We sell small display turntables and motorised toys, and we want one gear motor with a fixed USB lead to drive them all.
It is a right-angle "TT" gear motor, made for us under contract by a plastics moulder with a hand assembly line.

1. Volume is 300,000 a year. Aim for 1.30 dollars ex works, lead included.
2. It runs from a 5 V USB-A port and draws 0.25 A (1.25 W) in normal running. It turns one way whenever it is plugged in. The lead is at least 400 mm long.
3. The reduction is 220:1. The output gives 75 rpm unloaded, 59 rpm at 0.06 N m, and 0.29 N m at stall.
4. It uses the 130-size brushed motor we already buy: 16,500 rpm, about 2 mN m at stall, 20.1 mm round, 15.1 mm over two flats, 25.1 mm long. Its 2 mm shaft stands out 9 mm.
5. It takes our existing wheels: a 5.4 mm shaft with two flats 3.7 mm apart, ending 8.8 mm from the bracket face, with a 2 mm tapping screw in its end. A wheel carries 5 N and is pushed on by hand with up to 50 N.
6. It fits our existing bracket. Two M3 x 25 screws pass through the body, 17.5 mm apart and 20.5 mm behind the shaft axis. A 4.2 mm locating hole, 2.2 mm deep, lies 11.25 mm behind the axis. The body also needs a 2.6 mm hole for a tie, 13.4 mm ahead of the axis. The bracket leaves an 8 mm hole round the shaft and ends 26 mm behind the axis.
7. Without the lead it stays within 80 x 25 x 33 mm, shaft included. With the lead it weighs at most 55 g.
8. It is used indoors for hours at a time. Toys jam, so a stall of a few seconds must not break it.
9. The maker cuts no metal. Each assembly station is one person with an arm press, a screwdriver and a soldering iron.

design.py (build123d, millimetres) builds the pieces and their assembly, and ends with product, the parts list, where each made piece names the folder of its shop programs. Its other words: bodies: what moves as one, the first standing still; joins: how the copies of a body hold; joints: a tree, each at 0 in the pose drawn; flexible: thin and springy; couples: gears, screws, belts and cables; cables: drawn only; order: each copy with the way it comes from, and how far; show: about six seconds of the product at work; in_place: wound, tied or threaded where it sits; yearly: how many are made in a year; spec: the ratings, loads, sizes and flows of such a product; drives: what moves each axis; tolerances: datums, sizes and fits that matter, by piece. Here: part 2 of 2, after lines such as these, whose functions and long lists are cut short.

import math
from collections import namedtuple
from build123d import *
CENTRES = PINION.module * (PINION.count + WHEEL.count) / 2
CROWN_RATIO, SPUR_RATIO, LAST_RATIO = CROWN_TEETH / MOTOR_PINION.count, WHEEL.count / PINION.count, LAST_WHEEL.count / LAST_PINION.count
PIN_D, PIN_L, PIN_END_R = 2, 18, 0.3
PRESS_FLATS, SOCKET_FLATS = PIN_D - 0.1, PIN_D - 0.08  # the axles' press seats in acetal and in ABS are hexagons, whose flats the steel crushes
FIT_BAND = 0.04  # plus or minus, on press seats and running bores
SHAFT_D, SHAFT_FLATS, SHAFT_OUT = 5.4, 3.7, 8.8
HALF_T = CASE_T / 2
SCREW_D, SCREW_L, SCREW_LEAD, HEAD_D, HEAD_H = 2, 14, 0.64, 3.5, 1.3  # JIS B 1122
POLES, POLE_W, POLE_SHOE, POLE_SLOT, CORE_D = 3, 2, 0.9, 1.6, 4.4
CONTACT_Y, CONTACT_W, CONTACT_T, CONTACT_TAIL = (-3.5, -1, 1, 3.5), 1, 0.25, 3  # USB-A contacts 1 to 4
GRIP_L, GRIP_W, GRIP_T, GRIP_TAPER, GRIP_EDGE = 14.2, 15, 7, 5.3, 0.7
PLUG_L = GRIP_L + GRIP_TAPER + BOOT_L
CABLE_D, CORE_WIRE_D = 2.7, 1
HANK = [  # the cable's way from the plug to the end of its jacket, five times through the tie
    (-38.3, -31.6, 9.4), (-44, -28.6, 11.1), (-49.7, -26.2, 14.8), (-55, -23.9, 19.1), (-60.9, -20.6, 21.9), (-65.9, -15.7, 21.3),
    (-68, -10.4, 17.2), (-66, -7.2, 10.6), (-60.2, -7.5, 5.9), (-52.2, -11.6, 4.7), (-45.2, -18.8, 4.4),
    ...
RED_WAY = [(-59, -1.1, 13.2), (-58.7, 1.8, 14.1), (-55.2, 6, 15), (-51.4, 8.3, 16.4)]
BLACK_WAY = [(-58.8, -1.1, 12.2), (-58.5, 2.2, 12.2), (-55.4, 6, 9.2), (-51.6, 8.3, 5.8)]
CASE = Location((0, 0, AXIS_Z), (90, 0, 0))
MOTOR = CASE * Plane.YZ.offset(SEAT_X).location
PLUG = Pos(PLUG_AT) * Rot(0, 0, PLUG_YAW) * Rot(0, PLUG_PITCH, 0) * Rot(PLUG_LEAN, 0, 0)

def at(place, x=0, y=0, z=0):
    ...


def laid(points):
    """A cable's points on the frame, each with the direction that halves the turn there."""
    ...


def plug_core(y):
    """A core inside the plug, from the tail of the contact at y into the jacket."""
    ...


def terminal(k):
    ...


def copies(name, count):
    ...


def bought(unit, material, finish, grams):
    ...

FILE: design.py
MOTOR_UNIT = "small brushed DC motor 130, 5 V, 16500 rpm, 0.25 A, with ring varistor"
LEAD_UNIT = "USB-A power lead, 500 mm, two cores, moulded plug, 5 V 1.5 A"
STATOR = ["Motor can-1", "Motor end cap-1", *copies("Motor bush", 2), *copies("Motor magnet", 2), "Magnet spring-1", *copies("Motor brush terminal", 2)]
ROTOR = ["Rotor shaft-1", "Rotor stack-1", *copies("Rotor insulator", 2), *copies("Rotor coil", POLES), "Commutator hub-1",
         *copies("Commutator segment", POLES), "Ring varistor-1", *copies("Rotor washer", 2)]
PLUG_PARTS = ["USB plug grip-1", "USB plug shell-1", "USB plug insulator-1", *copies("USB plug contact", len(CONTACT_Y))]
FRONT, REAR, ALONG, BACKWARD, UP = [0, -1, 0], [0, 1, 0], [1, 0, 0], [-1, 0, 0], [0, 0, 1]
OUTPUT_AXIS, PIN_AXIS = at(CASE), at(CASE, -CENTRES)
FREE_SPEED = 75 * 6  # 75 rpm at the output, in degrees a second
RATED_TORQUE, STALL_TORQUE = 0.06, 0.29  # N m at 59 rpm on a straight speed line, and at standstill

product = {
    "name": "TT gear motor 220:1, 5 V, with USB lead",
    "yearly": 300000,
    "pieces": {
        "Rear half": {"folder": "rear_half", "material": "ABS", "finish": "#f2e02a plastic"},
        "Front half": {"folder": "front_half", "material": "ABS", "finish": "#f2e02a plastic"},
        "Motor pinion": {"folder": "motor_pinion", "material": "acetal (POM)", "finish": "white plastic"},
        "Crown gear": {"folder": "crown_gear", "material": "PA6", "finish": "white plastic"},
        "First compound gear": {"folder": "first_gear", "material": "acetal (POM)", "finish": "white plastic"},
        "Second compound gear": {"folder": "second_gear", "material": "PA6-GF30", "finish": "#efe6d2 plastic"},  # natural nylon, filled for the narrow wheel and the last pinion
        "Output gear": {"folder": "output_gear", "material": "acetal (POM)", "finish": "white plastic"},
        "Motor strap": {"folder": "motor_strap", "material": "PVC", "finish": "clear", "flexible": True},  # plasticised, 85 Shore A
        "Gear pin": bought("hardened steel axle 2 h6 x 18, length within 0.05, ends rounded", "hardened steel, 60 HRC", "ground steel", 0.44),
        "Case screw": {**bought("cross pan head tapping screw 2 x 14, JIS B 1122", "steel", "zinc steel", 0.33),
                       "threads": [{"male": True, "d": SCREW_D, "pitch": -SCREW_LEAD, "from": [0, 0, 0], "to": [0, 0, -SCREW_L]}]},
        "Motor can": bought(MOTOR_UNIT, "steel", "zinc steel", 6),
        "Motor end cap": bought(MOTOR_UNIT, "nylon", "#e9e4da plastic", 1),
        "Motor bush": bought(MOTOR_UNIT, "sintered bronze", "bronze", 0.2),
        "Motor magnet": bought(MOTOR_UNIT, "ferrite", "dark grey plastic", 2.6),
        "Magnet spring": {**bought(MOTOR_UNIT, "spring steel", "steel", 0.1), "flexible": True},
        "Motor brush terminal": bought(MOTOR_UNIT, "phosphor bronze", "copper", 0.05),
        "Rotor shaft": bought(MOTOR_UNIT, "hardened steel", "steel", 0.9),
        "Rotor stack": bought(MOTOR_UNIT, "electrical steel", "steel", 3.6),
        "Rotor insulator": bought(MOTOR_UNIT, "nylon", "white plastic", 0.05),
        "Rotor coil": bought(MOTOR_UNIT, "copper", "copper", 0.55),
        "Commutator hub": bought(MOTOR_UNIT, "nylon", "white plastic", 0.1),
        "Commutator segment": bought(MOTOR_UNIT, "copper", "copper", 0.1),
        "Ring varistor": bought(MOTOR_UNIT, "ceramic", "dark grey plastic", 0.15),
        "Rotor washer": bought(MOTOR_UNIT, "nylon", "white plastic", 0.01),
        "Solder bead": bought("solder Sn99.3Cu0.7", "tin", "tin", 0.04),
        "USB plug grip": bought(LEAD_UNIT, "pvc, with a copper cable", "black plastic", 7.5),
        "USB plug shell": bought(LEAD_UNIT, "steel", "nickel", 1.3),
        "USB plug insulator": bought(LEAD_UNIT, "pbt", "white plastic", 0.8),
        "USB plug contact": bought(LEAD_UNIT, "brass", "gold", 0.04),
        "Twist tie": {**bought("twist tie, PVC-coated wire, 80 mm", "pvc", "black plastic", 0.3), "flexible": True},
    },
    "bodies": {
        "frame": ["Rear half-1", "Front half-1"],
        "output": ["Output gear-1", "Gear pin-2"],  # the second pin is the shaft's tail, and the first gear's axle
        "second gear": ["Second compound gear-1"],
        "first gear": ["First compound gear-1"],
        "crown": ["Crown gear-1"],
        "rotor": [*ROTOR, "Motor pinion-1"],
    },
    "joins": [
        ["Gear pin-1", "Rear half-1", "press"],
        ["Gear pin-2", "Output gear-1", "press"],
        ["Motor pinion-1", "Rotor shaft-1", "press"],
        ["Front half-1", "Rear half-1", "press"],  # the two pins at the nose; the screws hold the other end
        ["Motor strap-1", "Front half-1", "snap"],  # each eye is stretched over its hook and stays taut under the lip
        ["Motor strap-1", "Rear half-1", "snap"],
        ["Solder bead-1", "Motor brush terminal-1", "solder"],  # each bead also holds a core of the lead
        ["Solder bead-2", "Motor brush terminal-2", "solder"],
    ],
    "joints": [
        {"name": "output", "type": "hinge", "on": "frame", "moves": "output", "at": OUTPUT_AXIS, "axis": FRONT},
        {"name": "second gear", "type": "hinge", "on": "frame", "moves": "second gear", "at": PIN_AXIS, "axis": FRONT},
        {"name": "first gear", "type": "hinge", "on": "frame", "moves": "first gear", "at": OUTPUT_AXIS, "axis": FRONT},
        {"name": "crown", "type": "hinge", "on": "frame", "moves": "crown", "at": PIN_AXIS, "axis": FRONT},
        {"name": "rotor", "type": "hinge", "on": "frame", "moves": "rotor", "at": at(MOTOR), "axis": ALONG},
    ],
    "couples": [
        {"follows": "second gear", "drive": "output", "ratio": -LAST_RATIO, "between": ["Second compound gear-1", "Output gear-1"]},
        {"follows": "first gear", "drive": "second gear", "ratio": -SPUR_RATIO, "between": ["First compound gear-1", "Second compound gear-1"]},
        {"follows": "crown", "drive": "first gear", "ratio": -SPUR_RATIO, "between": ["Crown gear-1", "First compound gear-1"]},
        {"follows": "rotor", "drive": "crown", "ratio": -CROWN_RATIO, "between": ["Motor pinion-1", "Crown gear-1"]},
    ],
    "drives": [{"joint": "output", "by": ["Motor can-1", "Rotor shaft-1"], "rated": RATED_TORQUE, "peak": STALL_TORQUE, "speed": FREE_SPEED, "brake": False}],
    # Supply: one rail, 5 V from a USB-A port: 0.1 A unloaded, 0.25 A at rated load and 0.8 to 1 A at stall; the lead bears 1.5 A.
    # A port that gives only 0.5 A halves the stall torque. Only the port limits the current: a motor that stays blocked overheats.
    # Motor: driven straight from the rail. Contact 1 (+5 V), red core, upper terminal; lower terminal, black core, contact 4 (ground).
    # The data contacts are open. There is no driver, brake, encoder, sensor or stop button: it is stopped by pulling the plug.
    "cables": [
        {"d": CABLE_D, "finish": "black plastic", "through": laid([at(PLUG, -GRIP_L - GRIP_TAPER), at(PLUG, -PLUG_L), *HANK])},
        {"d": CORE_WIRE_D, "finish": "red plastic", "through": laid([*RED_WAY, terminal(0)])},
        {"d": CORE_WIRE_D, "finish": "black plastic", "through": laid([*BLACK_WAY, terminal(1)])},
        {"d": CORE_WIRE_D, "finish": "red plastic", "through": laid(plug_core(CONTACT_Y[0]))},
        {"d": CORE_WIRE_D, "finish": "black plastic", "through": laid(plug_core(CONTACT_Y[-1]))},
    ],
    "order": [
        {"put": ["Rear half-1"]},
        {"put": copies("Gear pin", 2), "from": FRONT, "travel": 20},  # both axles stand first; each gear is turned as it slides into mesh
        {"put": ["Crown gear-1"], "from": FRONT, "travel": 20},
        {"group": "motor", "steps": [{"put": [*STATOR, *ROTOR]}, {"put": ["Motor pinion-1"], "from": ALONG, "travel": 10}]},
        {"put": ["@motor"], "from": FRONT, "travel": 25},
        {"put": ["First compound gear-1"], "from": FRONT, "travel": 20},
        {"put": ["Second compound gear-1"], "from": FRONT, "travel": 15},
        {"put": ["Output gear-1"], "from": FRONT, "travel": 15},  # pressed onto the tail pin, with an anvil behind the socket
        {"put": ["Front half-1"], "from": FRONT, "travel": 25},  # teeth, pins and journal first get 0.2 g of silicone grease, which is no piece
        {"put": copies("Case screw", 2), "from": FRONT, "travel": 20},
        {"put": ["Motor strap-1"], "from": BACKWARD, "travel": 30},
        {"put": PLUG_PARTS, "from": UP, "travel": 30},
        {"put": copies("Solder bead", 2), "from": REAR, "travel": 10},
        {"put": ["Twist tie-1"], "in_place": "tied"},
    ],
    "tolerances": {
        "Output gear": {"datums": [[0, -PRESS_FLATS / 2, PIN_D]], "features": [{"at": [0, PRESS_FLATS / 2, PIN_D], "place": FIT_BAND}]},  # across the flats of the press seat
        **{name: {"features": [{"at": [0, 0, PIN_D], "size": [-FIT_BAND, FIT_BAND]}]}
           for name in ("Motor pinion", "Crown gear", "First compound gear", "Second compound gear")},  # the pinion's press bore, and the running bores
    },
    "show": [{"move": {"output": 6 * FREE_SPEED}, "seconds": 6, "steady": True}],
    "spec": {
        "grams": 48, "volts": 5, "watts": 1.25, "rpm": 16500,
        "loads": [{"joint": "output", "newton_metres": STALL_TORQUE},
                  {"on": "Output gear-1", "newtons": 5, "way": [0, 0, -1], "at": at(CASE, z=HALF_T + SHAFT_OUT / 2)},  # half a kilogram on a wheel
                  {"on": "Output gear-1", "newtons": 50, "way": REAR, "at": at(CASE, z=HALF_T + SHAFT_OUT)}],  # a wheel is pushed on by hand
    },
}
